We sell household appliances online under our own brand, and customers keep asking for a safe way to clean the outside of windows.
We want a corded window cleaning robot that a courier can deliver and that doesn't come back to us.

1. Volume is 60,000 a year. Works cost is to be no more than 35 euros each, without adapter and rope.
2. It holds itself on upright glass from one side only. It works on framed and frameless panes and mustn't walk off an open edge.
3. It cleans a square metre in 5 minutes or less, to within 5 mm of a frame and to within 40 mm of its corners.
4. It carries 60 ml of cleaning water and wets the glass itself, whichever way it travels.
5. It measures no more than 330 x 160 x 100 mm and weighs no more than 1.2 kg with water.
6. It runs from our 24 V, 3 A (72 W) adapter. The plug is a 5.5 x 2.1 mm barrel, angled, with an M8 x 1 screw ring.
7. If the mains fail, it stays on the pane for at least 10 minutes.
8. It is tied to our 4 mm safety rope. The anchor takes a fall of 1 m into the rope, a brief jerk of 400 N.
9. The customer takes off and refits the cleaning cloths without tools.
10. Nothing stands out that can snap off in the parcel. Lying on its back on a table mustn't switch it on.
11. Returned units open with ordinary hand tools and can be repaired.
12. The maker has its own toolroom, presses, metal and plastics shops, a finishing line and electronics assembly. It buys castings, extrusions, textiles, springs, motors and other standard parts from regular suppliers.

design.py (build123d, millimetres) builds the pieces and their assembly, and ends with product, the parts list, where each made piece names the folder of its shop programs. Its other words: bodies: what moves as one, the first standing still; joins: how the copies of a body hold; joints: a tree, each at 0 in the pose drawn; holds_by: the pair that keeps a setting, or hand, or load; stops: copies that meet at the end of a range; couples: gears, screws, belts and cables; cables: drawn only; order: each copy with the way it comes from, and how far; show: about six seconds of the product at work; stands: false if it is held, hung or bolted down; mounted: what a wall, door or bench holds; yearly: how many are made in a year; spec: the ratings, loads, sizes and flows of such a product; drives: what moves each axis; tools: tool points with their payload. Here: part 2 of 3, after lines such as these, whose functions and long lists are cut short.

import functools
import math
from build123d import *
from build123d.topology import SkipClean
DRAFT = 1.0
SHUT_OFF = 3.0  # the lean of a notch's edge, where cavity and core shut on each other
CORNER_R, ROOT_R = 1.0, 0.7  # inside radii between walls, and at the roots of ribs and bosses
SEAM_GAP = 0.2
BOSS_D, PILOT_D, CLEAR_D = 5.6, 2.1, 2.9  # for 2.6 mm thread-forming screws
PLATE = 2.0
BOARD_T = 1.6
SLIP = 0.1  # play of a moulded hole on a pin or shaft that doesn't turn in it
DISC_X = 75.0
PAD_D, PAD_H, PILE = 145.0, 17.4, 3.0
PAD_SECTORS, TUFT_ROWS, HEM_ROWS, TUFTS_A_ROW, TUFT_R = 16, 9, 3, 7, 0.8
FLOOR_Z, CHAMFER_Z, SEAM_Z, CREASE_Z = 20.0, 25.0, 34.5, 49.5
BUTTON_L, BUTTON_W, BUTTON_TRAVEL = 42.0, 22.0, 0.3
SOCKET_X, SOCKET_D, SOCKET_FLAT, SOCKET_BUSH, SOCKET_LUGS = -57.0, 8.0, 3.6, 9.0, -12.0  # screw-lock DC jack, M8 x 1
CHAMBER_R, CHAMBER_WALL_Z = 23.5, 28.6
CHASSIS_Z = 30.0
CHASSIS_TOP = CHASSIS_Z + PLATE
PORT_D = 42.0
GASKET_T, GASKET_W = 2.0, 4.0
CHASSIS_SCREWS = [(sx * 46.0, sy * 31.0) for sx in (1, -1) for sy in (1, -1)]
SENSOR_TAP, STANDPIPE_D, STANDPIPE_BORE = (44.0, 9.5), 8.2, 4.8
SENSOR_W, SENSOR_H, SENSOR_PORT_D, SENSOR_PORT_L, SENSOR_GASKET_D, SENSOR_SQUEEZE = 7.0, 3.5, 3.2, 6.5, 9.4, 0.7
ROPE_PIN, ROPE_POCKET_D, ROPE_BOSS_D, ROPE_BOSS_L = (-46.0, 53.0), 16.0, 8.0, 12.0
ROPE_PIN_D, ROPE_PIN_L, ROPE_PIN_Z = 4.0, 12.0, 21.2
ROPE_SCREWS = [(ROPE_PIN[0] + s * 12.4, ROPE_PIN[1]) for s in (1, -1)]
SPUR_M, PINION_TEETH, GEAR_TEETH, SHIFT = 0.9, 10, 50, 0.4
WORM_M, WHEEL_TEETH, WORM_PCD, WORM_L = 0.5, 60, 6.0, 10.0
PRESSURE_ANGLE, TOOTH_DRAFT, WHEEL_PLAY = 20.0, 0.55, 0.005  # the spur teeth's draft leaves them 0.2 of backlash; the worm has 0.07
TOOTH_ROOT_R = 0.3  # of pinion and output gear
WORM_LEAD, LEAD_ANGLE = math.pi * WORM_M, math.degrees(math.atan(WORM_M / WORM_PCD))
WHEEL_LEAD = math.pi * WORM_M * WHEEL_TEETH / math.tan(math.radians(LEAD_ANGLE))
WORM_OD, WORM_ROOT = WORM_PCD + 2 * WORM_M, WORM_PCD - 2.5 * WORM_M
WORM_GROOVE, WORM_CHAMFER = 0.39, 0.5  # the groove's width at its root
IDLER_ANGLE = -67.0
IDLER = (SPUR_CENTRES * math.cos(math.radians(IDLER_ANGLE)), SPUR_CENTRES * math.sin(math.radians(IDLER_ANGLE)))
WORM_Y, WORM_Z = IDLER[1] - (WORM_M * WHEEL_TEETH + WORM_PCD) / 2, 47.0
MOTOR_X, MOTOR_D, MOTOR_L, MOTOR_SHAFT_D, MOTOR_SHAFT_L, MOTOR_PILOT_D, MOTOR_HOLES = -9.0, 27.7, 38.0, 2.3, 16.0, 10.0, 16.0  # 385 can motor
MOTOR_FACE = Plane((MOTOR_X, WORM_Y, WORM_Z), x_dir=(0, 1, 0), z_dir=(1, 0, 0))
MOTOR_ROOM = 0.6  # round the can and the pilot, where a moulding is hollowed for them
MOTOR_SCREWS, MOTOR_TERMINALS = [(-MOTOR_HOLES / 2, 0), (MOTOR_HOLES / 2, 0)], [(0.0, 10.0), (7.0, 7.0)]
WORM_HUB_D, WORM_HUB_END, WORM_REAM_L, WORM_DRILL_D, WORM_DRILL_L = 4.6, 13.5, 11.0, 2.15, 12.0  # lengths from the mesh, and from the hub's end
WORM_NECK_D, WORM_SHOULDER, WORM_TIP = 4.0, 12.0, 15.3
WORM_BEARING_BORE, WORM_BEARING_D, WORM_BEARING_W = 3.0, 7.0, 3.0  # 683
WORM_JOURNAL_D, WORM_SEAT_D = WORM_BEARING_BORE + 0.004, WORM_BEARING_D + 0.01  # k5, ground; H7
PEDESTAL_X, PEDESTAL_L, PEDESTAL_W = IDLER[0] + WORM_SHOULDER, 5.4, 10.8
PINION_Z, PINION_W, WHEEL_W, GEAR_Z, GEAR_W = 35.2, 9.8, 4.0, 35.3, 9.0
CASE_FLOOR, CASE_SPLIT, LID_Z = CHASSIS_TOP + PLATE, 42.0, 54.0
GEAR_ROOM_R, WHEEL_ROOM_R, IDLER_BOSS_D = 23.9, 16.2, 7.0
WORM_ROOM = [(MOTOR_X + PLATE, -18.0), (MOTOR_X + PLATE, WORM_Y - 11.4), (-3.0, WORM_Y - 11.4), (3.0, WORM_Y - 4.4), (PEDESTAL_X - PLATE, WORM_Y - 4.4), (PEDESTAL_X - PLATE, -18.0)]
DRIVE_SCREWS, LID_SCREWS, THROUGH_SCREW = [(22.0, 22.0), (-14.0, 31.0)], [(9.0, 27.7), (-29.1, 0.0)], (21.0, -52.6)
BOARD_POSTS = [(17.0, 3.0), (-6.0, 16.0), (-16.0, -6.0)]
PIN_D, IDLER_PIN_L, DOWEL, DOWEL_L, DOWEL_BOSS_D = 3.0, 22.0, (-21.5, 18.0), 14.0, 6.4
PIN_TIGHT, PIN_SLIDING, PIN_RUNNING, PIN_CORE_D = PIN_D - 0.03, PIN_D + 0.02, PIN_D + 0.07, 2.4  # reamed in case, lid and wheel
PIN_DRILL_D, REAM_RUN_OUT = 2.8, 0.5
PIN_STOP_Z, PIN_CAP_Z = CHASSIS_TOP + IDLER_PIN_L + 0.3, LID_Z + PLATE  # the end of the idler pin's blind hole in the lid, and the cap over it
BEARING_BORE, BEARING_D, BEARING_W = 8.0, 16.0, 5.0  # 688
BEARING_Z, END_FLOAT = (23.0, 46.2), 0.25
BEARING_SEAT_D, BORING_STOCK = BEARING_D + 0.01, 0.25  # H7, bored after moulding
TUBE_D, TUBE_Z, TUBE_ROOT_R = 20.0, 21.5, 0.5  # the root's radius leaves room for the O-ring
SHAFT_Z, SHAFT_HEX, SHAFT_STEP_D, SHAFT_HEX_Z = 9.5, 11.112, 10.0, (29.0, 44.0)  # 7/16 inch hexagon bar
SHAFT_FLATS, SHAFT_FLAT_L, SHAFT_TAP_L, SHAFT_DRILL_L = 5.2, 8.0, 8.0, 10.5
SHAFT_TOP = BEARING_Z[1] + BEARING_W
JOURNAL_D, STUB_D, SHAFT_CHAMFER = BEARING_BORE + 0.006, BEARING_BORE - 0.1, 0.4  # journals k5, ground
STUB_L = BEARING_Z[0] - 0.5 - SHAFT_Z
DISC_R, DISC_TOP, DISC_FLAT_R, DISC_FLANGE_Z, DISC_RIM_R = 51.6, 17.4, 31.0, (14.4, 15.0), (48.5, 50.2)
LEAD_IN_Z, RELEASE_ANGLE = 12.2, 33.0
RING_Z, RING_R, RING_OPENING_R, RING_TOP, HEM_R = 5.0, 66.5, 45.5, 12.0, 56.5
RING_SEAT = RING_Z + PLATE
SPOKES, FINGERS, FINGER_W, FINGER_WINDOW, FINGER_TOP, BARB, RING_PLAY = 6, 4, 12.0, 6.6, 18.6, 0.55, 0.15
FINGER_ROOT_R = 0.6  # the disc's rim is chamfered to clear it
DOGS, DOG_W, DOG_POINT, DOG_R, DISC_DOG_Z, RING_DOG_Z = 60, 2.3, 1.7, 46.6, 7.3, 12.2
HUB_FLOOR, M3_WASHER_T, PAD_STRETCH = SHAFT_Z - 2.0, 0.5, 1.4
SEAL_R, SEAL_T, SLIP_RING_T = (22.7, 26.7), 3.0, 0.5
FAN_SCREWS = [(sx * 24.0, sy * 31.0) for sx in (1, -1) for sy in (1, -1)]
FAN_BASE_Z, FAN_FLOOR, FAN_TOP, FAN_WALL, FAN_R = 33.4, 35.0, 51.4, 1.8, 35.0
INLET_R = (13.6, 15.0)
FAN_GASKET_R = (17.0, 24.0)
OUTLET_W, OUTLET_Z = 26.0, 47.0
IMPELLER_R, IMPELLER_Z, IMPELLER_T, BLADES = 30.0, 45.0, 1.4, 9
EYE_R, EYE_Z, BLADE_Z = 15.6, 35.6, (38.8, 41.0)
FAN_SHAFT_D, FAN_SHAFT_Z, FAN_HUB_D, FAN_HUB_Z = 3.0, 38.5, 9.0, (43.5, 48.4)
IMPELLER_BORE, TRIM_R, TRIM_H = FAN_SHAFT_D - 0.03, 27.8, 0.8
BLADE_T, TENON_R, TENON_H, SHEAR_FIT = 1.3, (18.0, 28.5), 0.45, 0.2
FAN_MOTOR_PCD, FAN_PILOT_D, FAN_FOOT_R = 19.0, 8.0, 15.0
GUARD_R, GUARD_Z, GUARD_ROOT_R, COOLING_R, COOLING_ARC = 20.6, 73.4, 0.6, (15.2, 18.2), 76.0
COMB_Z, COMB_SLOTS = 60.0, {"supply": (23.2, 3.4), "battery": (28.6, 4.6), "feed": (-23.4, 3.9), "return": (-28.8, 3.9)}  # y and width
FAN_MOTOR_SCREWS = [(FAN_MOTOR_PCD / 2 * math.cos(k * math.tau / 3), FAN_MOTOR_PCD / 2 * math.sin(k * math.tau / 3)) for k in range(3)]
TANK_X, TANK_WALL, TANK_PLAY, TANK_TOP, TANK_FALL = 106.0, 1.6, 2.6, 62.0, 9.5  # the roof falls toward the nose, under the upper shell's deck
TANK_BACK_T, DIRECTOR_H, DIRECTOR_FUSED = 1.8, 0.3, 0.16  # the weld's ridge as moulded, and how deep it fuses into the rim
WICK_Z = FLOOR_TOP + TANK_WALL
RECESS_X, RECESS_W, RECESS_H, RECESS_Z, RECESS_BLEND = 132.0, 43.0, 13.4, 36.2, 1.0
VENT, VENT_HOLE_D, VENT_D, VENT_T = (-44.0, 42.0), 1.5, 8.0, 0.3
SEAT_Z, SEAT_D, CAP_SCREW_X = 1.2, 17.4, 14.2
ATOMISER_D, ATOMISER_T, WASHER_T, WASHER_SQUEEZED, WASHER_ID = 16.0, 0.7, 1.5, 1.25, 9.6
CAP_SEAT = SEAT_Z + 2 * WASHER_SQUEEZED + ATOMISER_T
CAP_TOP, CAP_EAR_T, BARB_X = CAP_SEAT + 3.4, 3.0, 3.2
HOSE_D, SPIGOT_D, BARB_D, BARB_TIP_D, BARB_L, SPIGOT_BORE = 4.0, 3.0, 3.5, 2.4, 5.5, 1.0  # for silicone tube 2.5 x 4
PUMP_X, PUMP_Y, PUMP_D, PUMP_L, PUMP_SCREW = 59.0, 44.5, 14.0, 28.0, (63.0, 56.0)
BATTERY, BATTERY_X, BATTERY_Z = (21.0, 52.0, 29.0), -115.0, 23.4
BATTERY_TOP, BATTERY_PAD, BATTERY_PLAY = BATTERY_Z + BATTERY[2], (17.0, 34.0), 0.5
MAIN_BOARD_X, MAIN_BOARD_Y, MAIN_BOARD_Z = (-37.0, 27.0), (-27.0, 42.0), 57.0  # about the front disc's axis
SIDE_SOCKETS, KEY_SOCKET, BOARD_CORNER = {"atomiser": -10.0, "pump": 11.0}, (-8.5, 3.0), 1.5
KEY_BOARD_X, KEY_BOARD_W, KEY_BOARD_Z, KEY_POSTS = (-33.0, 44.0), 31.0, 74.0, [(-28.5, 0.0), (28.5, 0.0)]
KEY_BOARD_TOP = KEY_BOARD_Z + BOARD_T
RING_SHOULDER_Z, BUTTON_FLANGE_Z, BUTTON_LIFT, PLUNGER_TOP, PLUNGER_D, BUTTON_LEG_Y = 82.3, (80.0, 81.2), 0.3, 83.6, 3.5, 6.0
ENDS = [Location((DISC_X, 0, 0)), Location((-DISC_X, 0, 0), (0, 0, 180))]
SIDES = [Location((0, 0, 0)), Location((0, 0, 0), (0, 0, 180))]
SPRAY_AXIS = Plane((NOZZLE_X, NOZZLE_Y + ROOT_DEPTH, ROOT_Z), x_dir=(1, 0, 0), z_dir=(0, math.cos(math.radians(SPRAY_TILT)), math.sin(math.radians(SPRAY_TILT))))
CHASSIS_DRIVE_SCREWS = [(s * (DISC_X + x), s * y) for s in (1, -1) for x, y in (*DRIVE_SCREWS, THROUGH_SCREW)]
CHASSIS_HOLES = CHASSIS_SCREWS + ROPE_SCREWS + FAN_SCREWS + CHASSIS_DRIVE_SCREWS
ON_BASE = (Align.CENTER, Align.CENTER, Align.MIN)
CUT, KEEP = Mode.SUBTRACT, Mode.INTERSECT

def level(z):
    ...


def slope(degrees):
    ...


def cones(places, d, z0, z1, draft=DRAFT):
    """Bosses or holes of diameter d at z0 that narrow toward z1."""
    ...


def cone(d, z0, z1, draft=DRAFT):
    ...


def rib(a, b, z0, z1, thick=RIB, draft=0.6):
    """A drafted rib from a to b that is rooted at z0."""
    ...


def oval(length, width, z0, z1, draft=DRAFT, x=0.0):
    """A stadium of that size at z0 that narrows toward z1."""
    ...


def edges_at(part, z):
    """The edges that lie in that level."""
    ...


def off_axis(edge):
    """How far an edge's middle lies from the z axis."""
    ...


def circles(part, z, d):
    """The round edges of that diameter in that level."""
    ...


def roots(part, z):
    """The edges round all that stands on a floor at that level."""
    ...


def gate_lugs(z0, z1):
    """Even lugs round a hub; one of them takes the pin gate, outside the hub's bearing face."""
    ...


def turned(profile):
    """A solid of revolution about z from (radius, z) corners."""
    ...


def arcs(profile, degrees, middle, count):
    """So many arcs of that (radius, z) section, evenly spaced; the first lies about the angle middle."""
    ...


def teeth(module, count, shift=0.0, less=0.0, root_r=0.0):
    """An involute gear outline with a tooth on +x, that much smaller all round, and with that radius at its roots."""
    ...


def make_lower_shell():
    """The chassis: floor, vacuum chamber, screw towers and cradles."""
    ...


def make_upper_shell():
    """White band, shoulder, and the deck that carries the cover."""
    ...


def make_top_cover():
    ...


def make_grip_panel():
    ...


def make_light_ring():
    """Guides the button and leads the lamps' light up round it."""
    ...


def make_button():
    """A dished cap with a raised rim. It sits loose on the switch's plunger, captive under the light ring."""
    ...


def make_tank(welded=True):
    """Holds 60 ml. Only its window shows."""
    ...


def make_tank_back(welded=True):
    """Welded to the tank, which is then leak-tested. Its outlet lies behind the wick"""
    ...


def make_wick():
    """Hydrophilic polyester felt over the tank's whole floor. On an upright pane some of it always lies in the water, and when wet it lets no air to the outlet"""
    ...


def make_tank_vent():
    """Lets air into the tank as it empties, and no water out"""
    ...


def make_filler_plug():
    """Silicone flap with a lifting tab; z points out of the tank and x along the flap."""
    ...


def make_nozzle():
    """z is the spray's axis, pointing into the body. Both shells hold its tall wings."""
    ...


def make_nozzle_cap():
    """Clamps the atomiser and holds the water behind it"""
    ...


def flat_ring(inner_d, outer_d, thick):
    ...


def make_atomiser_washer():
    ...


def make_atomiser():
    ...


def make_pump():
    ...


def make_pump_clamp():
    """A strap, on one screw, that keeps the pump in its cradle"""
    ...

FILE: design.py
# ---------------------------------------------------------------- vacuum chamber and fan
def make_chamber_gasket():
    middle = 2 * CHAMBER_R + PLATE
    with BuildPart() as part:
        with BuildSketch():
            SlotCenterToCenter(2 * DISC_X, middle + GASKET_W)
            SlotCenterToCenter(2 * DISC_X, middle - GASKET_W, mode=CUT)
        extrude(amount=GASKET_T)
    return part.part


def make_chamber_cover():
    """Closes the vacuum chamber, carries the fan and both drives, and holds the rope pin's upper end.
    Of glass-filled nylon, since it takes the rope's jerk."""
    span, axes = 2 * DISC_X, [(DISC_X, 0), (-DISC_X, 0)]
    with BuildPart() as part:
        with BuildSketch(level(CHASSIS_Z)):
            SlotCenterToCenter(span, 2 * CHAMBER_R + 9)
            RectangleRounded(132, 71, 4)
            for x, y in CHASSIS_DRIVE_SCREWS:
                if abs(x) > DISC_X:
                    SlotCenterPoint((x - math.copysign(8, x), y * 0.7), (x, y), 8)
            with Locations(*[(s * (DISC_X + IDLER[0]), s * IDLER[1]) for s in (1, -1)]):
                Circle(WHEEL_ROOM_R + PLATE)
            with Locations((68, -29.5), (-68, 29.5)):
                Rectangle(20, 12)
            with Locations((ROPE_PIN[0], 45.4)):
                RectangleRounded(33, 27.6, 1.5)
            with Locations((ROPE_PIN[0] - 4, 42)):
                Trapezoid(56, 28, 60)  # spreads the rope's pull
        extrude(amount=PLATE)
        # lintel over the rope pocket, and the pin's socket, whose inner edge is hollowed for the rear motor
        add(rib((ROPE_PIN[0] - ROPE_POCKET_D / 2, 60.3), (ROPE_PIN[0] + ROPE_POCKET_D / 2, 60.3), CHASSIS_Z, SEAM_Z - SEAM_GAP, 2.8))
        add(Location((*ROPE_PIN, 0)) * oval(ROPE_POCKET_D + 2, ROPE_BOSS_D + 1, CHASSIS_TOP, ROPE_PIN_Z + ROPE_PIN_L + 1.2))
        add(cones([ROPE_PIN], ROPE_PIN_D + SLIP, CHASSIS_Z, ROPE_PIN_Z + ROPE_PIN_L + 0.2, 0), mode=CUT)
        add(ENDS[1] * (MOTOR_FACE * cone(MOTOR_D + 2 * MOTOR_ROOM, 0, -MOTOR_L, 0)), mode=CUT)
        # stiffeners under the plate, and collars that find two of the floor's bosses
        add([rib((s * 19, y), (s * 58, y), CHASSIS_Z, CHASSIS_Z - 3) for s in (1, -1) for y in (-5, 5)])
        add(cones(CHASSIS_SCREWS[1:3], BOSS_D + 2.6, CHASSIS_Z, CHASSIS_Z - 1.5))
        add(cones(CHASSIS_SCREWS[1:3], BOSS_D + 0.3, CHASSIS_Z - 1.5, CHASSIS_Z, 3), mode=CUT)
        # O-ring pockets round the bearing tubes, fan inlet, and the standpipe on which the pressure sensor comes down
        add(cones(axes, TUBE_D + 5.8, CHASSIS_Z, CHASSIS_Z - 1.8))
        add(cones(axes, TUBE_D + 3.0, CHASSIS_TOP, CHASSIS_TOP - 0.4, 40) + cones(axes, TUBE_D + 2.4, CHASSIS_TOP, CHASSIS_TOP - 2.2, 0) + cones(axes, TUBE_D + 0.2, CHASSIS_TOP, CHASSIS_Z - 2, 0), mode=CUT)
        add(cone(2 * INLET_R[1] + 0.3, CHASSIS_TOP, CHASSIS_Z, 0), mode=CUT)
        top = MAIN_BOARD_Z - SENSOR_H - GASKET_T + SENSOR_SQUEEZE
        add(cones([SENSOR_TAP], STANDPIPE_D, CHASSIS_TOP, top, 0.6))
        add(cones([SENSOR_TAP], STANDPIPE_BORE, CHASSIS_Z, top, 0.6) + cones(CHASSIS_HOLES, CLEAR_D, CHASSIS_Z, CHASSIS_TOP, 0), mode=CUT)
    return part.part


def make_sensor_gasket():
    return flat_ring(SENSOR_PORT_D, SENSOR_GASKET_D, GASKET_T)


def make_fan_gasket():
    return flat_ring(2 * FAN_GASKET_R[0], 2 * FAN_GASKET_R[1], GASKET_T)


def fan_flange():
    with BuildSketch() as outline:
        Circle(FAN_R)
        for x, y in FAN_SCREWS:
            SlotCenterPoint((0.9 * x, 0.9 * y), (x, y), 6.6)
    return outline.face()


def make_fan_base():
    """The inlet; its collar runs inside the impeller's eye as a labyrinth."""
    with BuildPart() as part:
        extrude(level(FAN_BASE_Z) * fan_flange(), amount=FAN_FLOOR - FAN_BASE_Z, dir=(0, 0, 1))
        add(cones(FAN_SCREWS, 6.0, FAN_BASE_Z, CHASSIS_TOP))
        add([cone(2 * INLET_R[1], FAN_BASE_Z, CHASSIS_Z), cone(2 * INLET_R[1], FAN_FLOOR, EYE_Z + 1.2)])
        r = FAN_R - FAN_WALL - 0.15
        add(turned([(r, FAN_FLOOR), (r - 0.2, FAN_FLOOR + 1.2), (r - 1.2, FAN_FLOOR + 1.2), (r - 1.3, FAN_FLOOR)]))  # centres the housing
        add([cone(2 * INLET_R[0], CHASSIS_Z, FAN_FLOOR + 3), *cones(FAN_SCREWS, CLEAR_D, CHASSIS_TOP, FAN_FLOOR, 0)], mode=CUT)
    return part.part


def fan_outlets():
    return rib((0, -FAN_R - 6), (0, FAN_R + 6), FAN_FLOOR, OUTLET_Z, OUTLET_W, 3)


def make_fan_housing():
    """Of glass-filled nylon, since it carries the warm motor."""
    with BuildPart() as part:
        add(cone(2 * FAN_R, FAN_FLOOR, FAN_TOP, 1.5))
        fillet(part.edges().group_by(Axis.Z)[-1], 2.5)
        with BuildSketch(level(FAN_FLOOR)):
            for x, y in FAN_SCREWS:
                SlotCenterPoint((0.9 * x, 0.9 * y), (x, y), 6.6)
        extrude(amount=FAN_WALL)
        with BuildPart(mode=CUT) as room:
            add(cone(2 * (FAN_R - FAN_WALL), FAN_FLOOR, FAN_TOP - FAN_WALL, 1.5))
            fillet(room.edges().group_by(Axis.Z)[-1], 0.8)
        add(fan_outlets(), mode=CUT)
        # The guard reaches up to the button board and keeps wires and tubes off the motor's bell; the motor's leads leave by its slot.
        # The impeller's back draws cooling air down it, past the motor and through three windows in the roof.
        with BuildPart() as guard:
            add(cone(2 * GUARD_R, FAN_TOP, GUARD_Z, 0.8))
            add(cone(2 * GUARD_R - 2.8, GUARD_Z, FAN_TOP, 0.8), mode=CUT)
            add(rib((10, 0), (GUARD_R + 3, 0), GUARD_Z, FAN_TOP, 8.4), mode=CUT)
        fillet(roots(part, FAN_TOP), GUARD_ROOT_R)
        add(arcs([(COOLING_R[0], OUTLET_Z), (COOLING_R[1], OUTLET_Z), (COOLING_R[1], FAN_TOP), (COOLING_R[0], FAN_TOP)], COOLING_ARC, 60, 3), mode=CUT)
        # two combs, whose slots pinch the looms and the hoses
        with BuildPart() as combs:
            add([rib((0, s * (GUARD_R - 0.8)), (0, s * (FAN_R - 2.6)), FAN_TOP - 0.5, COMB_Z + 4, 1.8) for s in (1, -1)])
            add([rib((-2, y), (2, y), COMB_Z + 4, COMB_Z - HOSE_D / 2, width + 0.15, 1) for y, width in COMB_SLOTS.values()], mode=CUT)
        add([cone(FAN_PILOT_D + 0.1, FAN_TOP, OUTLET_Z, 0), *cones(FAN_MOTOR_SCREWS, 2.8, FAN_TOP, OUTLET_Z, 0), *cones(FAN_SCREWS, CLEAR_D, FAN_FLOOR, FAN_FLOOR + FAN_WALL, 0)], mode=CUT)
    return part.part


def blades(section, thick=BLADE_T, root=0.0):
    """The backward-curved blades, trimmed to that (radius, z) section; with a root radius they stand on their back plate."""
    with BuildPart() as part:
        with BuildSketch(Plane((0, 0, IMPELLER_Z), x_dir=(1, 0, 0), z_dir=(0, 0, -1))):
            with BuildLine(mode=Mode.PRIVATE) as camber:
                ThreePointArc((12, 0), (18.5, 10), (16.5, 26))
            with PolarLocations(0, BLADES):
                SlotArc(camber.edge(), thick)
        extrude(amount=IMPELLER_Z - BLADE_Z[0] + 1.2, taper=0.8)
        if root:
            add(cone(3 * IMPELLER_R, IMPELLER_Z, FAN_HUB_Z[1], 0))
            fillet(roots(part, IMPELLER_Z), root)
        add(turned(section), mode=KEEP)
    return part.solids()


def tenon():
    """The (radius, z) corners of the tongue on each blade's edge, which is welded into a groove of the shroud."""
    (r0, r1), (z0, z1) = TENON_R, BLADE_Z
    edge = lambda r: z0 + (z1 - z0) * (r - EYE_R - 1.3) / (IMPELLER_R - EYE_R - 1.4)
    return [(r0, edge(r0)), (r0 + 0.1, edge(r0) - TENON_H), (r1 - 0.1, edge(r1) - TENON_H), (r1, edge(r1))]


def make_impeller(bore=IMPELLER_BORE):
    """Back plate with blades, which step without play into the shroud's eye. The reamed hub is pressed on the shaft;
    the fan is then run in its housing and balanced to G6.3 in two planes, by nicks in the trim rings of plate and shroud."""
    top, (nose, neck), eye = IMPELLER_Z + IMPELLER_T, FAN_HUB_Z, BLADE_Z[0]
    with BuildPart() as part:
        add(blades([(0, eye - 1.2), (EYE_R - 0.1, eye - 1.2), (EYE_R, eye), (EYE_R + 1.3, eye), *tenon(), (IMPELLER_R - 0.1, BLADE_Z[1]), (IMPELLER_R, IMPELLER_Z),
                    (IMPELLER_R - 0.05, top + TRIM_H), (TRIM_R + 0.3, top + TRIM_H), (TRIM_R, top), (3.5, top), (3.4, neck), (0, neck)], root=ROOT_R))
        add(turned([(0, nose), (3.4, nose), (FAN_HUB_D / 2, IMPELLER_Z), (0, IMPELLER_Z)]))
        fillet(edges_at(part, top) + circles(part, IMPELLER_Z, FAN_HUB_D), ROOT_R)
        add(gate_lugs(top, neck))
        add([cone(bore, nose, neck, 0), cone(FAN_SHAFT_D + 0.6, neck, neck - 0.6, 45)], mode=CUT)
    return part.part


def make_impeller_shroud(welded=True):
    """As moulded, its grooves are narrower than the blades: a shear joint for the ultrasonic weld."""
    rim, under = IMPELLER_R - 0.1, BLADE_Z[1] - 1.3
    with BuildPart() as part:
        with BuildSketch(Plane.XZ):
            Polygon((EYE_R + 0.05, EYE_Z), (EYE_R + 1.3, EYE_Z), (EYE_R + 1.4, BLADE_Z[0] - 1.3), (TRIM_R, under - 0.35), (TRIM_R + 0.3, under - TRIM_H), (rim - 0.05, under - TRIM_H), (rim, under),
                    (rim, BLADE_Z[1]), (EYE_R + 1.3, BLADE_Z[0]), (EYE_R, BLADE_Z[0]), align=None)
        revolve()
        add(blades([*tenon(), (TENON_R[1], IMPELLER_Z - 1), (TENON_R[0], IMPELLER_Z - 1)], BLADE_T if welded else BLADE_T - SHEAR_FIT), mode=CUT)
    return part.part


def make_fan_stator():
    """Foot with the commutation board, bearing tube and wound stator; the foot's face is z = 0."""
    with BuildPart() as part:
        add(turned([(0, -1.6), (FAN_PILOT_D / 2, -1.6), (FAN_PILOT_D / 2, 0), (FAN_FOOT_R, 0), (FAN_FOOT_R, 5.6), (4, 5.6), (4, 17.6), (0, 17.6)]))
        with BuildSketch(level(7.6)):
            with PolarLocations(7.2, 9):
                Rectangle(8, 2.6)
        extrude(amount=10)
        add([cone(FAN_SHAFT_D + 0.06, -2, 18, 0), *cones(FAN_MOTOR_SCREWS, 2.5, 0, 4.6, 0)], mode=CUT)
    return part.part


def make_fan_rotor():
    """The shaft has a collar, a ground seat and an M3 end for the impeller."""
    r, tip, collar = FAN_SHAFT_D / 2, FAN_SHAFT_Z - FAN_TOP, FAN_HUB_Z[1] - FAN_TOP
    with BuildPart() as part:
        add(turned([(0, tip), (r - 0.3, tip), (r, tip + 0.3), (r, collar), (2.8, collar), (2.8, collar + 1), (r, collar + 1), (r, 17.7), (3, 17.7), (3, 19), (11.9, 19), (11.9, 6.6), (14, 6.6), (14, 19.4), (12.8, 20.6), (0, 20.6)]))
        with Locations((0, 0, 20)), PolarLocations(8, 5):
            Cylinder(2.2, 3, mode=CUT)
    return part.part


# ---------------------------------------------------------------- disc drive
def gear_room(grow, z0, z1, draft=DRAFT, corner=0.0):
    """The room of the gear train, that much larger at z0, narrowing toward z1, where its edge has that radius."""
    with BuildPart() as part:
        for z, more in ((z0, grow), (z1, grow - abs(z1 - z0) * slope(draft))):
            with BuildSketch(level(z)):
                Polygon(*WORM_ROOM, align=None)
                offset(amount=-1, kind=Kind.INTERSECTION)
                offset(amount=1 + more)
        loft(ruled=True)
        add([cone(2 * (GEAR_ROOM_R + grow), z0, z1, draft), *cones([IDLER], 2 * (WHEEL_ROOM_R + grow), z0, z1, draft)])
        if corner:
            fillet(edges_at(part, z1), corner)
    return part.part


def ears(places, width):
    """Lugs from the gear case's wall out to its screws."""
    with BuildSketch() as outline:
        for x, y in places:
            root = Vector(x, 0) if y < WORM_Y else Vector(0, 0)
            SlotCenterPoint(Vector(x, y) + (root - Vector(x, y)).normalized() * 4, (x, y), width)
    return outline.sketch


def motor_wall():
    """The upright to which the motor is screwed; a slide forms its square outer face."""
    wall = rib((MOTOR_X, WORM_Y - 12.5), (MOTOR_X, WORM_Y + 12.5), CHASSIS_TOP, LID_Z, 2 * (PLATE + (WORM_Z - CHASSIS_TOP) * slope(0.6)), 0.6)
    return wall.split(Plane.YZ.offset(MOTOR_X))


def motor_holes():
    return [MOTOR_FACE * hole for hole in (cone(MOTOR_PILOT_D + 0.1, -1, PLATE + 0.5, 0), *cones(MOTOR_SCREWS, 2.8, -1, PLATE + 0.5, 0))]


def pedestal(grow=0.0, top=WORM_Z + PEDESTAL_W / 2):
    """Stands on the case, outside the lid, and carries the worm's bearing."""
    x = PEDESTAL_X + PEDESTAL_L / 2
    return rib((x, WORM_Y - PEDESTAL_W / 2 - grow), (x, WORM_Y + PEDESTAL_W / 2 + grow), CHASSIS_TOP, top, PEDESTAL_L + 2 * grow, 0.5)


def pedestal_core():
    x = PEDESTAL_X + PEDESTAL_L / 2
    return rib((x, WORM_Y - PEDESTAL_W / 2 + 1.8), (x, WORM_Y + PEDESTAL_W / 2 - 1.8), CHASSIS_TOP, CASE_SPLIT - 0.5, 2.0, 1)


def worm_seat():
    """The seat of the worm's bearing, with a shoulder for its outer ring only. One core pin forms it and the motor's pilot hole, so they are in line."""
    r, mouth = WORM_SEAT_D / 2, PEDESTAL_X - MOTOR_X
    floor = mouth + WORM_BEARING_W + 0.05
    return MOTOR_FACE * turned([(0, 0), (r + 0.6, 0), (r + 0.3, mouth + 0.15), (r, mouth + 0.45), (r, floor), (r - 0.6, floor), (r - 0.7, floor + 0.8), (0, floor + 0.8)])


def make_gear_case(seat_d=BEARING_SEAT_D, pin_d=PIN_TIGHT, pin_draft=0.0):
    """The idler pin and a dowel are pressed into it, and locate the lid."""
    bosses = [*LID_SCREWS, THROUGH_SCREW]
    with BuildPart() as part:
        add(gear_room(PLATE, CHASSIS_TOP, CASE_SPLIT, 0.6))
        extrude(level(CHASSIS_TOP) * ears(DRIVE_SCREWS, 7.0), amount=PLATE, dir=(0, 0, 1))
        add(cones(bosses, BOSS_D + 0.2, CHASSIS_TOP, CASE_SPLIT, 0.6) + cones([DOWEL], DOWEL_BOSS_D, CHASSIS_TOP, CASE_SPLIT, 0.6))
        extrude(level(CHASSIS_TOP) * ears(bosses, 2.0), amount=CASE_SPLIT - CHASSIS_TOP, dir=(0, 0, 1), taper=0.6)
        add(rib((PEDESTAL_X, WORM_Y - PEDESTAL_W / 2 + 0.2), (PEDESTAL_X, WORM_Y + PEDESTAL_W / 2), CHASSIS_TOP, CASE_SPLIT, PLATE))  # ties the pedestal to the wall
        add(gear_room(0.9, CASE_SPLIT, CASE_SPLIT + 1.4))  # lip that keeps the grease in
        add(gear_room(0, 2 * CASE_FLOOR - CASE_SPLIT - 1.4, CASE_FLOOR, 0.6, ROOT_R).mirror(level(CASE_FLOOR)), mode=CUT)
        add([motor_wall(), pedestal()])
        add([*motor_holes(), worm_seat(), pedestal_core()], mode=CUT)
        # bearing tube, which passes through the vacuum chamber
        seat, r = BEARING_Z[0], BEARING_D / 2
        add([cone(TUBE_D, CHASSIS_TOP, CHASSIS_Z - 0.5, 0), cone(TUBE_D, CHASSIS_Z - 0.5, TUBE_Z)])
        fillet(circles(part, CHASSIS_TOP, TUBE_D), TUBE_ROOT_R)
        add(turned([(0, TUBE_Z), (r - 0.8, TUBE_Z), (r - 0.8, seat), (seat_d / 2, seat), (seat_d / 2, seat + BEARING_W), (r + 0.15, seat + BEARING_W + 0.6), (r + 0.3, CASE_FLOOR), (0, CASE_FLOOR)]), mode=CUT)
        add(cones([IDLER], IDLER_BOSS_D, CASE_FLOOR, PINION_Z - 0.1))
        fillet(circles(part, CASE_FLOOR, IDLER_BOSS_D), ROOT_R)
        add(cones([IDLER, DOWEL], pin_d, CASE_SPLIT, CHASSIS_TOP, pin_draft) + cones([THROUGH_SCREW], CLEAR_D + 0.2, CASE_SPLIT, CHASSIS_TOP, 0.8), mode=CUT)
        add(cones(DRIVE_SCREWS, CLEAR_D, CHASSIS_TOP, CASE_FLOOR, 0) + cones(LID_SCREWS, PILOT_D, CASE_SPLIT, CASE_FLOOR, 0), mode=CUT)
    return part.part


def lid_notch():
    """Where the lid leaves room for the motor's upright."""
    return rib((MOTOR_X - 1, WORM_Y - 16), (MOTOR_X - 1, WORM_Y + 13.2), CASE_SPLIT - 1, LID_Z + 1, 7.5, SHUT_OFF)


def pedestal_notch():
    x = PEDESTAL_X + PEDESTAL_L / 2
    return rib((x, WORM_Y - PEDESTAL_W / 2), (x, WORM_Y + PEDESTAL_W / 2 + 0.1), CASE_SPLIT, LID_Z + 1, PEDESTAL_L + 0.1, 0.5)


def neck_slot():
    """The lid's end wall straddles the worm's neck, and shuts its bearing in."""
    return rib((PEDESTAL_X - PLATE - 1, WORM_Y), (PEDESTAL_X + 1, WORM_Y), CASE_SPLIT, WORM_Z + 2.7, 5.9, SHUT_OFF)


def make_gear_lid(seat_d=BEARING_SEAT_D, pin_d=PIN_SLIDING):
    """Its hole for the idler pin is blind, so that the pin is captive between the lid and the chamber cover."""
    roof, r, mouth, shoulder = LID_Z - PLATE, BEARING_D / 2, BEARING_Z[1], SHAFT_TOP + END_FLOAT
    screws = [*LID_SCREWS, THROUGH_SCREW]
    with BuildPart() as part:
        add(gear_room(PLATE, CASE_SPLIT, LID_Z, 0.6, ROOT_R + PLATE))
        extrude(level(CASE_SPLIT) * ears(screws, BOSS_D + 0.2), amount=PLATE, dir=(0, 0, 1))
        add(cones([DOWEL], DOWEL_BOSS_D, CASE_SPLIT, CHASSIS_TOP + DOWEL_L))
        add([gear_room(0.1, CASE_SPLIT, roof, corner=ROOT_R), gear_room(1.05, CASE_SPLIT, CASE_SPLIT + 1.6), lid_notch(), neck_slot(), pedestal_notch()], mode=CUT)
        # upper bearing seat, socket and cap for the idler pin, posts for the main board
        add([cone(TUBE_D - 0.2, roof, mouth), *cones([IDLER], IDLER_BOSS_D, roof, PINION_Z + PINION_W + WHEEL_W + 0.7), *cones([IDLER], IDLER_BOSS_D, LID_Z, PIN_CAP_Z)])
        add(cones(BOARD_POSTS, BOSS_D, LID_Z, MAIN_BOARD_Z) + cones(BOARD_POSTS, BOSS_D, roof, MAIN_BOARD_Z - 8.6))
        fillet(roots(part, roof) + roots(part, LID_Z), ROOT_R)
        add(MOTOR_FACE * cone(MOTOR_PILOT_D + 2 * MOTOR_ROOM, PLATE, 2 * PLATE, 30), mode=CUT)  # the roof clears the motor's pilot
        add(turned([(0, mouth), (r + 0.3, mouth), (seat_d / 2, mouth + 0.5), (seat_d / 2, shoulder), (r - 0.8, shoulder), (r - 0.8, roof), (0, roof)]), mode=CUT)
        add(cones([IDLER], pin_d, CASE_SPLIT, PIN_STOP_Z, 0) + cones([IDLER], min(pin_d, PIN_DRILL_D), PIN_STOP_Z, PIN_STOP_Z + REAM_RUN_OUT, 0), mode=CUT)
        add(cones([DOWEL], pin_d, CASE_SPLIT, LID_Z, 0) + cones(screws, CLEAR_D, CASE_SPLIT, CASE_SPLIT + PLATE, 0) + cones(BOARD_POSTS, PILOT_D, MAIN_BOARD_Z, MAIN_BOARD_Z - 7.2, 0), mode=CUT)
    return part.part


def make_worm():
    """Single start, right-handed, lead angle 4.8 degrees: it holds the disc without a brake. The mesh is at z = 0.
    Its hub is reamed to the motor shaft's size and grips by that shaft's knurl; a ball bearing on its tip takes the thrust both ways."""
    root, out = WORM_ROOT / 2, WORM_OD / 2 + 0.2
    low, high = WORM_GROOVE / 2, WORM_GROOVE / 2 + (out - root) * slope(PRESSURE_ANGLE)
    half, c, hub, neck, journal = WORM_L / 2, WORM_CHAMFER, WORM_HUB_D / 2, WORM_NECK_D / 2, WORM_JOURNAL_D / 2
    bore, drill, end = MOTOR_SHAFT_D / 2, WORM_DRILL_D / 2, WORM_HUB_END
    with BuildPart() as groove:
        with BuildLine():
            Helix(WORM_LEAD, WORM_LEAD, WORM_PCD / 2)
        with BuildSketch(Plane.XZ):
            Polygon((root, -low), (out, -high), (out, high), (root, low), align=None)
        sweep(is_frenet=True)
    with BuildPart() as part:
        Cylinder(WORM_OD / 2, WORM_L, rotation=(0, 0, 45))
        chamfer(part.edges().filter_by(GeomType.CIRCLE), c)
        for turn in range(-4, 4):
            add(Location((0, 0, turn * WORM_LEAD)) * groove.part, mode=CUT)
        add(turned([(0, half), (hub, half), (hub, end - 0.2), (hub - 0.2, end), (0, end)]))
        add(turned([(0, -half), (neck, -half), (neck, -WORM_SHOULDER), (journal, -WORM_SHOULDER), (journal, 0.3 - WORM_TIP), (journal - 0.3, -WORM_TIP), (0, -WORM_TIP)]))
        add(turned([(0, end), (bore + 0.3, end), (bore, end - 0.3), (bore, end - WORM_REAM_L), (drill, end - WORM_REAM_L), (drill, end - WORM_DRILL_L), (0, end - WORM_DRILL_L - drill * slope(31))]), mode=CUT)
    return part.part

def make_worm_wheel(bore=PIN_RUNNING, hobbed=True):
    """Wheel and pinion in one; the pinion's foot is z = 0. The wheel is helical, right-handed at the worm's lead angle."""
    top, twist = PINION_W + WHEEL_W, 360 * WHEEL_W / WHEEL_LEAD
    with BuildPart() as part:
        loft([level(z) * teeth(SPUR_M, PINION_TEETH, SHIFT, (PINION_W - z) * slope(TOOTH_DRAFT), TOOTH_ROOT_R).rotate(Axis.Z, IDLER_ANGLE + 180) for z in (0, PINION_W)], ruled=True)
        if hobbed:
            loft([level(z) * teeth(WORM_M, WHEEL_TEETH, less=WHEEL_PLAY).rotate(Axis.Z, turn - 90) for z, turn in ((PINION_W, -twist / 2), (top, twist / 2))], ruled=True)
        else:
            add(cone(WORM_M * (WHEEL_TEETH + 2), PINION_W, top, TOOTH_DRAFT))
        add(cone(24.6, top, PINION_W + PLATE, 2), mode=CUT)
        add([cone(7.2, PINION_W + PLATE, top + 0.4, 2), *gate_lugs(PINION_W + PLATE, top + 0.4)])
        add(cone(bore, 0, top + 1, 0), mode=CUT)
    return part.part


def make_output_gear():
    """Its hub sits on the shaft's hexagon, under the upper bearing's inner ring; the teeth start at z = 0.
    Of the case's glass-filled nylon, so that gear and centres swell alike in damp air."""
    web, shoulder = (GEAR_W - PLATE) / 2, SHAFT_HEX_Z[1] - GEAR_Z
    with BuildPart() as part:
        loft([level(z) * teeth(SPUR_M, GEAR_TEETH, -SHIFT, z * slope(TOOTH_DRAFT), TOOTH_ROOT_R).rotate(Axis.Z, IDLER_ANGLE + 180 / GEAR_TEETH) for z in (0, GEAR_W)], ruled=True)
        add([cone(37.4, 0, web, 2), cone(37.4, GEAR_W, web + PLATE, 2)], mode=CUT)
        add([cone(16.2, web, 0), cone(16.2, web, shoulder + 1.5), cone(10.6, shoulder + 1.5, BEARING_Z[1] - GEAR_Z)])
        with PolarLocations(0, 6):
            add(rib((7.5, 0), (19.4, 0), web + PLATE, GEAR_W))
        with BuildSketch():
            RegularPolygon(SHAFT_HEX / 2 + SLIP, 6, major_radius=False)
        extrude(amount=shoulder, taper=TOOTH_DRAFT, mode=CUT)
        add(cone(BEARING_BORE + SLIP, 0, shoulder + 3, 0), mode=CUT)
    return part.part


def make_output_shaft():
    """Turned from hexagon bar; the disc's end is z = 0."""
    r, step, c = JOURNAL_D / 2, SHAFT_STEP_D / 2, SHAFT_CHAMFER
    low, hex0, hex1, top = (z - SHAFT_Z for z in (BEARING_Z[0] + BEARING_W, *SHAFT_HEX_Z, SHAFT_TOP))
    with BuildPart() as part:
        add(turned([(0, 0), (STUB_D / 2 - c, 0), (STUB_D / 2, c), (STUB_D / 2, STUB_L - 0.3), (r, STUB_L), (r, low), (step, low), (step, hex1), (r, hex1), (r, top - c), (r - c, top), (0, top)]))
        with BuildSketch(level(hex0)):
            RegularPolygon(SHAFT_HEX / 2, 6, major_radius=False)
        extrude(amount=hex1 - hex0)
        with Locations((SHAFT_FLATS / 2 + 2, 0), (-SHAFT_FLATS / 2 - 2, 0)):
            Box(4, 10, SHAFT_FLAT_L, align=ON_BASE, mode=CUT)
        add(turned([(0, 0), (1.5, 0), (1.5, SHAFT_TAP_L), (1.25, SHAFT_TAP_L), (1.25, SHAFT_DRILL_L), (0, SHAFT_DRILL_L + 1.25 * slope(31))]), mode=CUT)  # M3
    return part.part


def make_drive_motor():
    """385 can; its face is z = 0. The rear bush is open, so that the shaft is backed up while the worm is pressed on."""
    r, pilot = MOTOR_D / 2, MOTOR_PILOT_D / 2
    with BuildPart() as part:
        add(turned([(0, 2.4), (pilot - 0.4, 2.4), (pilot, 2), (pilot, 0), (r - 0.8, 0), (r, -0.8), (r, 0.6 - MOTOR_L), (r - 0.6, -MOTOR_L), (4, -MOTOR_L), (4, -MOTOR_L - 2), (0, -MOTOR_L - 2)]))
        with Locations(*[(x, y, -MOTOR_L - 1.5) for x, y in MOTOR_TERMINALS]):
            Box(2.5, 0.5, 3.2)
        add([cone(MOTOR_SHAFT_D + 0.06, 3, -MOTOR_L - 2, 0), *cones(MOTOR_SCREWS, 2.5, 0, -4.5, 0)], mode=CUT)
    return part.part


def make_drive_rotor():
    """The shaft, with a knurl of four raised ribs."""
    with BuildPart() as part:
        add(cone(MOTOR_SHAFT_D, -MOTOR_L - 2, MOTOR_SHAFT_L, 0))
        chamfer(part.edges().group_by(Axis.Z)[-1], 0.3)
        with Locations((0, 0, MOTOR_SHAFT_L - 6)), PolarLocations(MOTOR_SHAFT_D / 2 - 0.07, 4, 45):
            Box(0.2, 0.2, 6)
    return part.part


# ---------------------------------------------------------------- discs and pads
def dogs(root_z, point_z, band, turn):
    """A crown of pointed teeth, trimmed to that (radius, z) section."""
    way, half = math.copysign(1, point_z - root_z), DOG_W / 2
    shoulder = point_z - way * DOG_POINT
    foot = half + abs(shoulder - root_z) * slope(0.5)
    with BuildPart() as tooth:
        with BuildSketch(Plane.YZ.offset(RING_OPENING_R - 1)):
            Polygon(*[(-foot, root_z), (foot, root_z), (half, shoulder), (0, point_z), (-half, shoulder)][:: int(way)], align=None)
        extrude(amount=6)
        add(turned(band).rotate(Axis.Z, 180), mode=KEEP)
    return [tooth.part.rotate(Axis.Z, turn + k * 360 / DOGS) for k in range(DOGS)]


def flange_z(r):
    """The height of the ramp on top of the disc's flange, which draws the ring up to its seat, and lets it go at about 41 N."""
    return DISC_FLANGE_Z[1] + (DISC_R - r) * slope(RELEASE_ANGLE)


def make_disc():
    """Air rises between the spokes round the hub; the flat top runs on the slip ring, and the rim seals on the pad ring.
    A cone under the flange leads the ring's fingers in, and pointed dogs inside the rim drive it"""
    throat, (under, flange), (inner, outer) = PORT_D / 2, DISC_FLANGE_Z, DISC_RIM_R
    eaves = flange_z(outer) - PLATE
    with BuildPart() as part:
        with PolarLocations(0, SPOKES):
            add([rib((throat, 0), (outer - 0.8, 0), DISC_TOP, RING_SEAT, 1.5, 0.8), rib((4, 0), (throat + 1.2, 0), DISC_TOP, RING_SEAT, 2.2, 0.8)])
        add(turned([(0, RING_SEAT), (RING_OPENING_R - 6, RING_SEAT), (RING_OPENING_R - 2, RING_SEAT + 3), (outer, RING_SEAT + 3), (outer, flange), (DISC_FLAT_R, DISC_TOP - 1), (throat + 1, DISC_TOP - 1), (throat + 0.5, DISC_TOP), (0, DISC_TOP)]), mode=KEEP)
        add(turned([(throat, DISC_TOP), (DISC_FLAT_R, DISC_TOP), (outer, flange_z(outer)), (DISC_R, flange), (DISC_R, under), (outer, LEAD_IN_Z), (outer - 0.1, RING_SEAT + 0.5), (outer - 0.5, RING_SEAT),
                    (inner + 0.1, RING_SEAT), (inner, eaves), (DISC_FLAT_R - 0.2, DISC_TOP - 2), (throat + 1.6, DISC_TOP - 2), (throat + 1.5, 12), (throat + 0.2, 12)]))
        roof = [f for f in part.faces() if f.normal_at().Z < -0.9 and f.center().Z > eaves]
        fillet([e for f in roof for e in f.edges() if abs(off_axis(e) - DISC_FLAT_R + 0.2) > 0.01], ROOT_R)  # ribs, throat and rim
        add(cone(12.4, DISC_TOP, RING_SEAT))
        fillet([e for e in part.edges() if off_axis(e) < throat / 2 and abs((e % 0.5).Z) > 0.9 and e.geom_type != GeomType.LINE], CORNER_R)  # spokes at the hub
        add(dogs(eaves + 0.5, DISC_DOG_Z, [(DOG_R + 0.1, RING_SEAT), (inner + 0.5, RING_SEAT), (inner + 0.5, flange), (DOG_R, flange)], 0))
        with BuildSketch(level(SHAFT_Z)):
            Circle((STUB_D + SLIP) / 2)
            Rectangle(SHAFT_FLATS + SLIP, 10, mode=KEEP)
        extrude(amount=SHAFT_FLAT_L, mode=CUT)
        add([cone(3.3, RING_SEAT, SHAFT_Z, 0), cone(7.6, RING_SEAT, HUB_FLOOR)], mode=CUT)
    return part.part


def finger_window(reach=RING_R + 1):
    """The way of a side core through the ring's rim and a finger, under its barb. It leaves the sealing land whole."""
    tip = DISC_R - BARB
    start, top = tip - 0.4, flange_z(tip) + 0.01
    with BuildPart() as part:
        for x in (start, reach):
            more = (x - start) * slope(DRAFT)
            with BuildSketch(Plane.YZ.offset(x)), Locations((0, RING_SEAT)):
                Rectangle(FINGER_WINDOW + 2 * more, top - RING_SEAT + more, align=(Align.CENTER, Align.MIN))
        loft(ruled=True)
    return part.part


def make_pad_ring():
    """The pad is stretched over it. Four fingers snap over the disc's flange and four walls centre it.
    Its pointed dogs turn it into mesh from any angle, by 3 degrees at most"""
    r, tip, wall = DISC_R + RING_PLAY, DISC_R - BARB, DISC_RIM_R[1] + RING_PLAY
    catch, reach = flange_z(tip), ((RING_OPENING_R, 0), (RING_R, 0))
    with BuildPart() as part:
        with BuildSketch(Plane.XZ):
            Polygon((RING_OPENING_R, RING_Z), (RING_R, RING_Z), (RING_R - 0.15, RING_TOP), (RING_R - 1.7, RING_TOP), (RING_R - 1.85, RING_SEAT), (RING_OPENING_R, RING_SEAT), align=None)
        revolve()
        fillet(max(edges_at(part, RING_SEAT), key=lambda e: e.length), CORNER_R)
        with BuildPart():
            add(turned([(wall, RING_SEAT), (wall + 1.6, RING_SEAT), (wall + 1.5, LEAD_IN_Z + 0.6), (wall + 0.9, LEAD_IN_Z + 0.6), (wall + 0.05, LEAD_IN_Z - 1)]))
            with PolarLocations(0, FINGERS):
                add(rib(*reach, FINGER_TOP, RING_Z, FINGER_W + 5, DRAFT), mode=CUT)
        finger = turned([(r, RING_SEAT), (r + 1.5, RING_SEAT), (r + 1.25, FINGER_TOP), (r + 0.6, FINGER_TOP), (r + 0.15, FINGER_TOP - 1)]) & rib(*reach, RING_SEAT, FINGER_TOP, FINGER_W, DRAFT)
        barb = turned([(tip, catch), (r + 0.6, catch), (r + 0.6, FINGER_TOP), (tip + 0.02, catch + 0.6)]) & rib(*reach, catch, FINGER_TOP, FINGER_WINDOW - 0.2, DRAFT)
        with PolarLocations(0, FINGERS):
            add([finger, barb])
        fillet([e for e in edges_at(part, RING_SEAT) if DISC_RIM_R[1] < off_axis(e) < HEM_R], FINGER_ROOT_R)  # fingers and centring walls
        with PolarLocations(0, FINGERS):
            add(finger_window(), mode=CUT)
        out = DISC_RIM_R[0] - 0.3
        add(dogs(RING_SEAT, RING_DOG_Z, [(RING_OPENING_R + 0.2, RING_SEAT), (out, RING_SEAT), (out - 0.05, RING_DOG_Z - DOG_POINT), (out - 0.8, RING_DOG_Z + 0.1), (RING_OPENING_R + 0.3, RING_DOG_Z + 0.1)], 180 / DOGS))
    return part.part


def tuft(root, way):
    """One twist of yarn: a slim, three-sided spike from inside the cloth."""
    foot = Plane(root - way.normalized() * 0.8, z_dir=way)
    corners, tip = [foot.from_local_coords((TUFT_R * math.cos(k * math.tau / 3), TUFT_R * math.sin(k * math.tau / 3))) for k in range(3)], root + way
    return Solid(Shell([Face(Wire.make_polygon(side)) for side in (corners[::-1], *((corners[k - 1], corners[k], tip) for k in range(3)))])).fix()


def make_pad():
    """Microfibre bonnet with an elastic hem, drawn unstretched; the pile of its face lies flat on the glass."""
    r, arc = PAD_D / 2 - PILE, 360 / PAD_SECTORS
    bulge = [(r - 0.8, 0), (r, PAD_H / 2 - 4), (r - 7, PAD_H)]
    with BuildLine(Plane.XZ) as rim:
        ThreePointArc(*bulge)
        Line(bulge[2], (HEM_R, PAD_H - 1))
    tufts = []
    for k in range((TUFT_ROWS + HEM_ROWS) * TUFTS_A_ROW):
        line, place = divmod(k, TUFTS_A_ROW)
        u = (line + 0.7 + 0.24 * math.sin(5.1 * k)) / (TUFT_ROWS + HEM_ROWS + 0.5)
        root, along = rim.line @ u, rim.line % u
        lean = Vector(0, 0.7 * math.sin(2.4 * k) * math.sin(math.pi * (place + 0.4) / TUFTS_A_ROW), 0) + along * (0.55 * math.cos(3.9 * k))
        way = (Vector(along.Z, 0, -along.X) + lean).normalized() * PILE
        way = Vector(way.X, way.Y, min(max(way.Z, 0.1 - root.Z), FLOOR_Z - 0.8 - root.Z))
        tufts.append(tuft(root, way).rotate(Axis.Z, arc * (place + 0.33 + 0.34 * (line % 2)) / TUFTS_A_ROW))
    with BuildPart() as sector:
        with BuildSketch(Plane.XZ):
            with BuildLine():
                ThreePointArc(*bulge)
                Polyline(bulge[2], (HEM_R, PAD_H - 1), (HEM_R, RING_TOP), (RING_R - PAD_STRETCH, RING_TOP), (RING_R - PAD_STRETCH, RING_Z), (HEM_R, RING_Z), (HEM_R, 0), bulge[0])
            make_face()
        revolve(revolution_arc=arc)
        add(tufts)
    with SkipClean(), BuildPart() as part:
        Cylinder(HEM_R, RING_Z, align=ON_BASE)
        with PolarLocations(0, PAD_SECTORS):
            add(sector.part)
    return part.part


def make_seal_foam():
    """Soft microcellular polyurethane, 15 kPa at most when squeezed by 30%: it presses with 9 N and drags 0.05 N m"""
    return flat_ring(2 * SEAL_R[0], 2 * SEAL_R[1], SEAL_T)


def make_slip_ring():
    return flat_ring(2 * SEAL_R[0], 2 * SEAL_R[1], SLIP_RING_T)


# ---------------------------------------------------------------- electrics
def board(xs, ys, holes):
    with BuildPart() as part:
        with BuildSketch():
            with Locations((sum(xs) / 2, sum(ys) / 2)):
                RectangleRounded(xs[1] - xs[0], ys[1] - ys[0], BOARD_CORNER)
            with Locations(*holes):
                Circle(CLEAR_D / 2, mode=CUT)
        extrude(amount=BOARD_T)
    return part.part


def make_main_board():
    return board(MAIN_BOARD_X, MAIN_BOARD_Y, BOARD_POSTS)


def make_button_board():
    return board(KEY_BOARD_X, (-KEY_BOARD_W / 2, KEY_BOARD_W / 2), KEY_POSTS)


def make_switch():
    with BuildPart() as part:
        Box(6, 6, 3.5, align=ON_BASE)
        with GridLocations(7.5, 4.5, 2, 2):
            Box(1.6, 0.7, 0.4, align=ON_BASE)
        add(cone(PLUNGER_D + 0.1, 3.5, 1.5 - BUTTON_TRAVEL, 0), mode=CUT)
    return part.part


def make_switch_plunger():
    with BuildPart() as part:
        add(cone(PLUNGER_D, 1.5, PLUNGER_TOP - KEY_BOARD_TOP, 0))
        chamfer(part.edges().group_by(Axis.Z)[-1], 0.3)
    return part.part


def make_battery():
    with BuildPart() as part:
        Box(*BATTERY, align=ON_BASE)
        fillet(part.edges().filter_by(Axis.Y), 2)
    return part.part


def make_battery_pad():
    with BuildPart() as part:
        with BuildSketch():
            RectangleRounded(*BATTERY_PAD, 2)
        extrude(amount=GASKET_T)
    return part.part


def make_socket():
    """Fitted from inside; the well's floor is z = 0. The plug's knurled ring screws onto the 5 mm of thread above the nut."""
    r, body = SOCKET_D / 2, SOCKET_LUGS + 2
    with BuildPart() as part:
        add(turned([(0, -PLATE), (r, -PLATE), (r, SOCKET_BUSH - 0.5), (r - 0.5, SOCKET_BUSH), (2.85, SOCKET_BUSH), (2.85, 0), (1, 0), (1, SOCKET_BUSH - 1.5), (0, SOCKET_BUSH - 1.5)]))
        Box(2 * SOCKET_FLAT, 2 * SOCKET_D, 4 * SOCKET_BUSH, mode=KEEP)
        add(cone(11, -PLATE, body, 0))
        with Locations((0, 0, body - 1.5)), GridLocations(0, 1.8, 1, 2):
            Box(2.5, 0.4, 3.2)
    return part.part


def make_pressure_sensor():
    """Soldered under the main board, which is z = 0; its port enters the standpipe with 0.6 to spare all round."""
    with BuildPart() as part:
        Box(SENSOR_W, SENSOR_W, SENSOR_H, align=(Align.CENTER, Align.CENTER, Align.MAX))
        add(cone(SENSOR_PORT_D, -SENSOR_H, -SENSOR_H - SENSOR_PORT_L, 2))
        add(cone(1.2, -SENSOR_H - SENSOR_PORT_L, -SENSOR_H, 0), mode=CUT)
    return part.part


# ---------------------------------------------------------------- standard parts
def make_socket_nut():
    with BuildPart() as part:
        with BuildSketch():
            RegularPolygon(6.5, 6, major_radius=False)
            Circle(4, mode=CUT)
        extrude(amount=4)
    return part.part


def pan_screw(d, length, head_d, head_h, point):
    """A pan head with a cross recess; point is the length of its tip."""
    r, head = d / 2, head_d / 2
    with BuildPart() as part:
        add(turned([(0, -length), (0.2 * r if point > 1 else r - point, -length), (r, point - length), (r, 0), (head, 0), (head, 0.5 * head_h), (0.65 * head, head_h), (0, head_h)]))
        with Locations((0, 0, head_h)), PolarLocations(0, 2, angular_range=180):
            Box(0.55 * head_d, 0.22 * d, head_h, mode=CUT)
    return part.part


def make_tapping_screw(d, length):
    return pan_screw(d, length, round(1.9 * d, 1), 0.83 * d, 0.8 * d)


def make_motor_screw():
    return pan_screw(2.5, 5, 5.0, 2.1, 0.3)


def make_disc_screw():
    """Button head with a hexagon socket."""
    with BuildPart() as part:
        add(turned([(0, -8), (1.15, -8), (1.5, -7.64), (1.5, 0), (2.85, 0), (2.85, 0.25), (2.5, 0.8), (1.2, 1.65), (0, 1.65)]))
        with BuildSketch(level(0.5)):
            RegularPolygon(1, 6, major_radius=False)
        extrude(amount=2, mode=CUT)
    return part.part


def make_disc_washer():
    """A wave washer, drawn flat; it keeps the screw tight as the hub creeps."""
    return flat_ring(3.2, 7, M3_WASHER_T)


def make_impeller_nut():
    """Nylon-insert nut, M3."""
    with BuildPart() as part:
        with BuildSketch():
            RegularPolygon(2.75, 6, major_radius=False)
        extrude(amount=2.4)
        add(turned([(0, 2.4), (2.6, 2.4), (2.6, 3.5), (2.2, 4), (0, 4)]))
        add(cone(FAN_SHAFT_D, 0, 4, 0), mode=CUT)
    return part.part


def make_pin(d, length):
    with BuildPart() as part:
        Cylinder(d / 2, length, align=ON_BASE)
        chamfer(part.edges().filter_by(GeomType.CIRCLE), d / 10)
    return part.part


def make_bearing_outer(d, width, seal_d, lip_d):
    """The outer ring with its seals."""
    r, seal, lip = d / 2, seal_d / 2, lip_d / 2
    with BuildPart() as part:
        add(turned([(lip, 0.3), (seal, 0.3), (seal, 0), (r - 0.15, 0), (r, 0.15), (r, width - 0.15), (r - 0.15, width), (seal, width), (seal, width - 0.3), (lip, width - 0.3)]))
    return part.part


def make_o_ring():
    with BuildPart() as part:
        Torus(TUBE_D / 2 + 0.75, 0.75)
    return part.part


def at(x=0.0, y=0.0, z=0.0):
    return Location((x, y, z))


def screws_down(places, z):
    return [at(x, y, z) for x, y in places]


def screws_up(places, z):
    return [Location((x, y, z), (180, 0, 0)) for x, y in places]


if __name__ == "__main__":
    motor, spray = MOTOR_FACE.location, [side * SPRAY_AXIS.location for side in SIDES]
    panel, nozzle, cap, washer, atomiser = make_grip_panel(), make_nozzle(), make_nozzle_cap(), make_atomiser_washer(), make_atomiser()
    case, lid, worm, wheel, gear, shaft = make_gear_case(), make_gear_lid(), make_worm(), make_worm_wheel(), make_output_gear(), make_output_shaft()
    can, rotor, idler_pin, dowel, o_ring = make_drive_motor(), make_drive_rotor(), make_pin(PIN_D, IDLER_PIN_L), make_pin(PIN_D, DOWEL_L), make_o_ring()
    outer_ring, inner_ring = make_bearing_outer(BEARING_D, BEARING_W, 14, 10.8), flat_ring(BEARING_BORE, 10.6, BEARING_W)
    worm_outer_ring, worm_inner_ring = make_bearing_outer(WORM_BEARING_D, WORM_BEARING_W, 5.9, 4.5), flat_ring(WORM_BEARING_BORE, 4.3, WORM_BEARING_W)
    disc, ring, pad, foam, slip_ring = make_disc(), make_pad_ring(), make_pad(), make_seal_foam(), make_slip_ring()
    screw_8, screw_10, screw_12, screw_20, cap_screw = *(make_tapping_screw(2.6, length) for length in (8, 10, 12, 20)), make_tapping_screw(2.2, 8)
    motor_screw, disc_screw, disc_washer, battery_pad = make_motor_screw(), make_disc_screw(), make_disc_washer(), make_battery_pad()
    assembly = Compound(children=[
        at() * make_lower_shell(),  # Lower shell-1
        at() * make_upper_shell(),  # Upper shell-1
        at() * make_top_cover(),  # Top cover-1
        *[side * panel for side in SIDES],  # Grip panel
        at() * make_light_ring(),  # Light ring-1
        at() * make_button(),  # Button-1
        at() * make_tank(),  # Tank-1
        at() * make_tank_back(),  # Tank back-1
        at(z=WICK_Z) * make_wick(),  # Wick-1
        Location((TANK_X - TANK_BACK_T, *VENT), (0, -90, 0)) * make_tank_vent(),  # Tank vent-1
        Plane((RECESS_X, 0, RECESS_Z), x_dir=(0, 1, 0), z_dir=(1, 0, 0)).location * make_filler_plug(),  # Filler plug-1
        *[place * nozzle for place in spray],  # Nozzle
        *[place * cap for place in spray],  # Nozzle cap
        *[place * at(z=z) * washer for place in spray for z in (SEAT_Z + WASHER_SQUEEZED - WASHER_T, CAP_SEAT - WASHER_SQUEEZED)],  # Atomiser washer
        *[place * at(z=SEAT_Z + WASHER_SQUEEZED) * atomiser for place in spray],  # Atomiser
        *[place * at(x, 0, SEAT_Z + CAP_EAR_T) * cap_screw for place in spray for x in (-CAP_SCREW_X, CAP_SCREW_X)],  # Cap screw
        Location((PUMP_X, PUMP_Y, CHASSIS_Z), (0, 90, 0)) * make_pump(),  # Pump-1
        at() * make_pump_clamp(),  # Pump clamp-1
        at(*PUMP_SCREW, CHASSIS_TOP) * screw_8,  # Pump screw-1
        at(z=CHASSIS_Z - GASKET_T) * make_chamber_gasket(),  # Chamber gasket-1
        at() * make_chamber_cover(),  # Chamber cover-1
        at(*ROPE_PIN, ROPE_PIN_Z) * make_pin(ROPE_PIN_D, ROPE_PIN_L),  # Rope pin-1
        *[place * screw_8 for place in screws_down(CHASSIS_SCREWS + ROPE_SCREWS, CHASSIS_TOP)],  # Chamber screw
        at(z=FAN_BASE_Z - GASKET_T) * make_fan_gasket(),  # Fan gasket-1
        at() * make_fan_base(),  # Fan base-1
        at() * make_fan_housing(),  # Fan housing-1
        at() * make_impeller(),  # Impeller-1
        at() * make_impeller_shroud(),  # Impeller shroud-1
        Location((0, 0, FAN_HUB_Z[0]), (180, 0, 0)) * make_impeller_nut(),  # Impeller nut-1
        at(z=FAN_TOP) * make_fan_stator(),  # Fan stator-1
        at(z=FAN_TOP) * make_fan_rotor(),  # Fan rotor-1
        *[place * motor_screw for place in screws_up(FAN_MOTOR_SCREWS, FAN_TOP - FAN_WALL)],  # Fan motor screw
        *[place * screw_12 for place in screws_down(FAN_SCREWS, FAN_FLOOR + FAN_WALL)],  # Fan screw
        *[end * case for end in ENDS],  # Gear case
        *[end * lid for end in ENDS],  # Gear lid
        *[end * motor * can for end in ENDS],  # Drive motor
        *[end * motor * rotor for end in ENDS],  # Drive rotor
        *[end * motor * Location((0, 0, IDLER[0] - MOTOR_X), (180, 0, 0)) * worm for end in ENDS],  # Worm
        *[end * motor * place * motor_screw for end in ENDS for place in screws_down(MOTOR_SCREWS, PLATE)],  # Motor screw
        *[end * motor * at(z=PEDESTAL_X - MOTOR_X) * worm_outer_ring for end in ENDS],  # Worm bearing outer ring
        *[end * motor * at(z=PEDESTAL_X - MOTOR_X) * worm_inner_ring for end in ENDS],  # Worm bearing inner ring
        *[end * at(*IDLER, CHASSIS_TOP) * idler_pin for end in ENDS],  # Idler pin
        *[end * at(*DOWEL, CHASSIS_TOP) * dowel for end in ENDS],  # Dowel
        *[end * at(*IDLER, PINION_Z) * wheel for end in ENDS],  # Worm wheel
        *[end * at(z=GEAR_Z) * gear for end in ENDS],  # Output gear
        *[end * at(z=SHAFT_Z) * shaft for end in ENDS],  # Output shaft
        *[end * at(z=z) * outer_ring for end in ENDS for z in BEARING_Z],  # Bearing outer ring
        *[end * at(z=z) * inner_ring for end in ENDS for z in BEARING_Z],  # Bearing inner ring
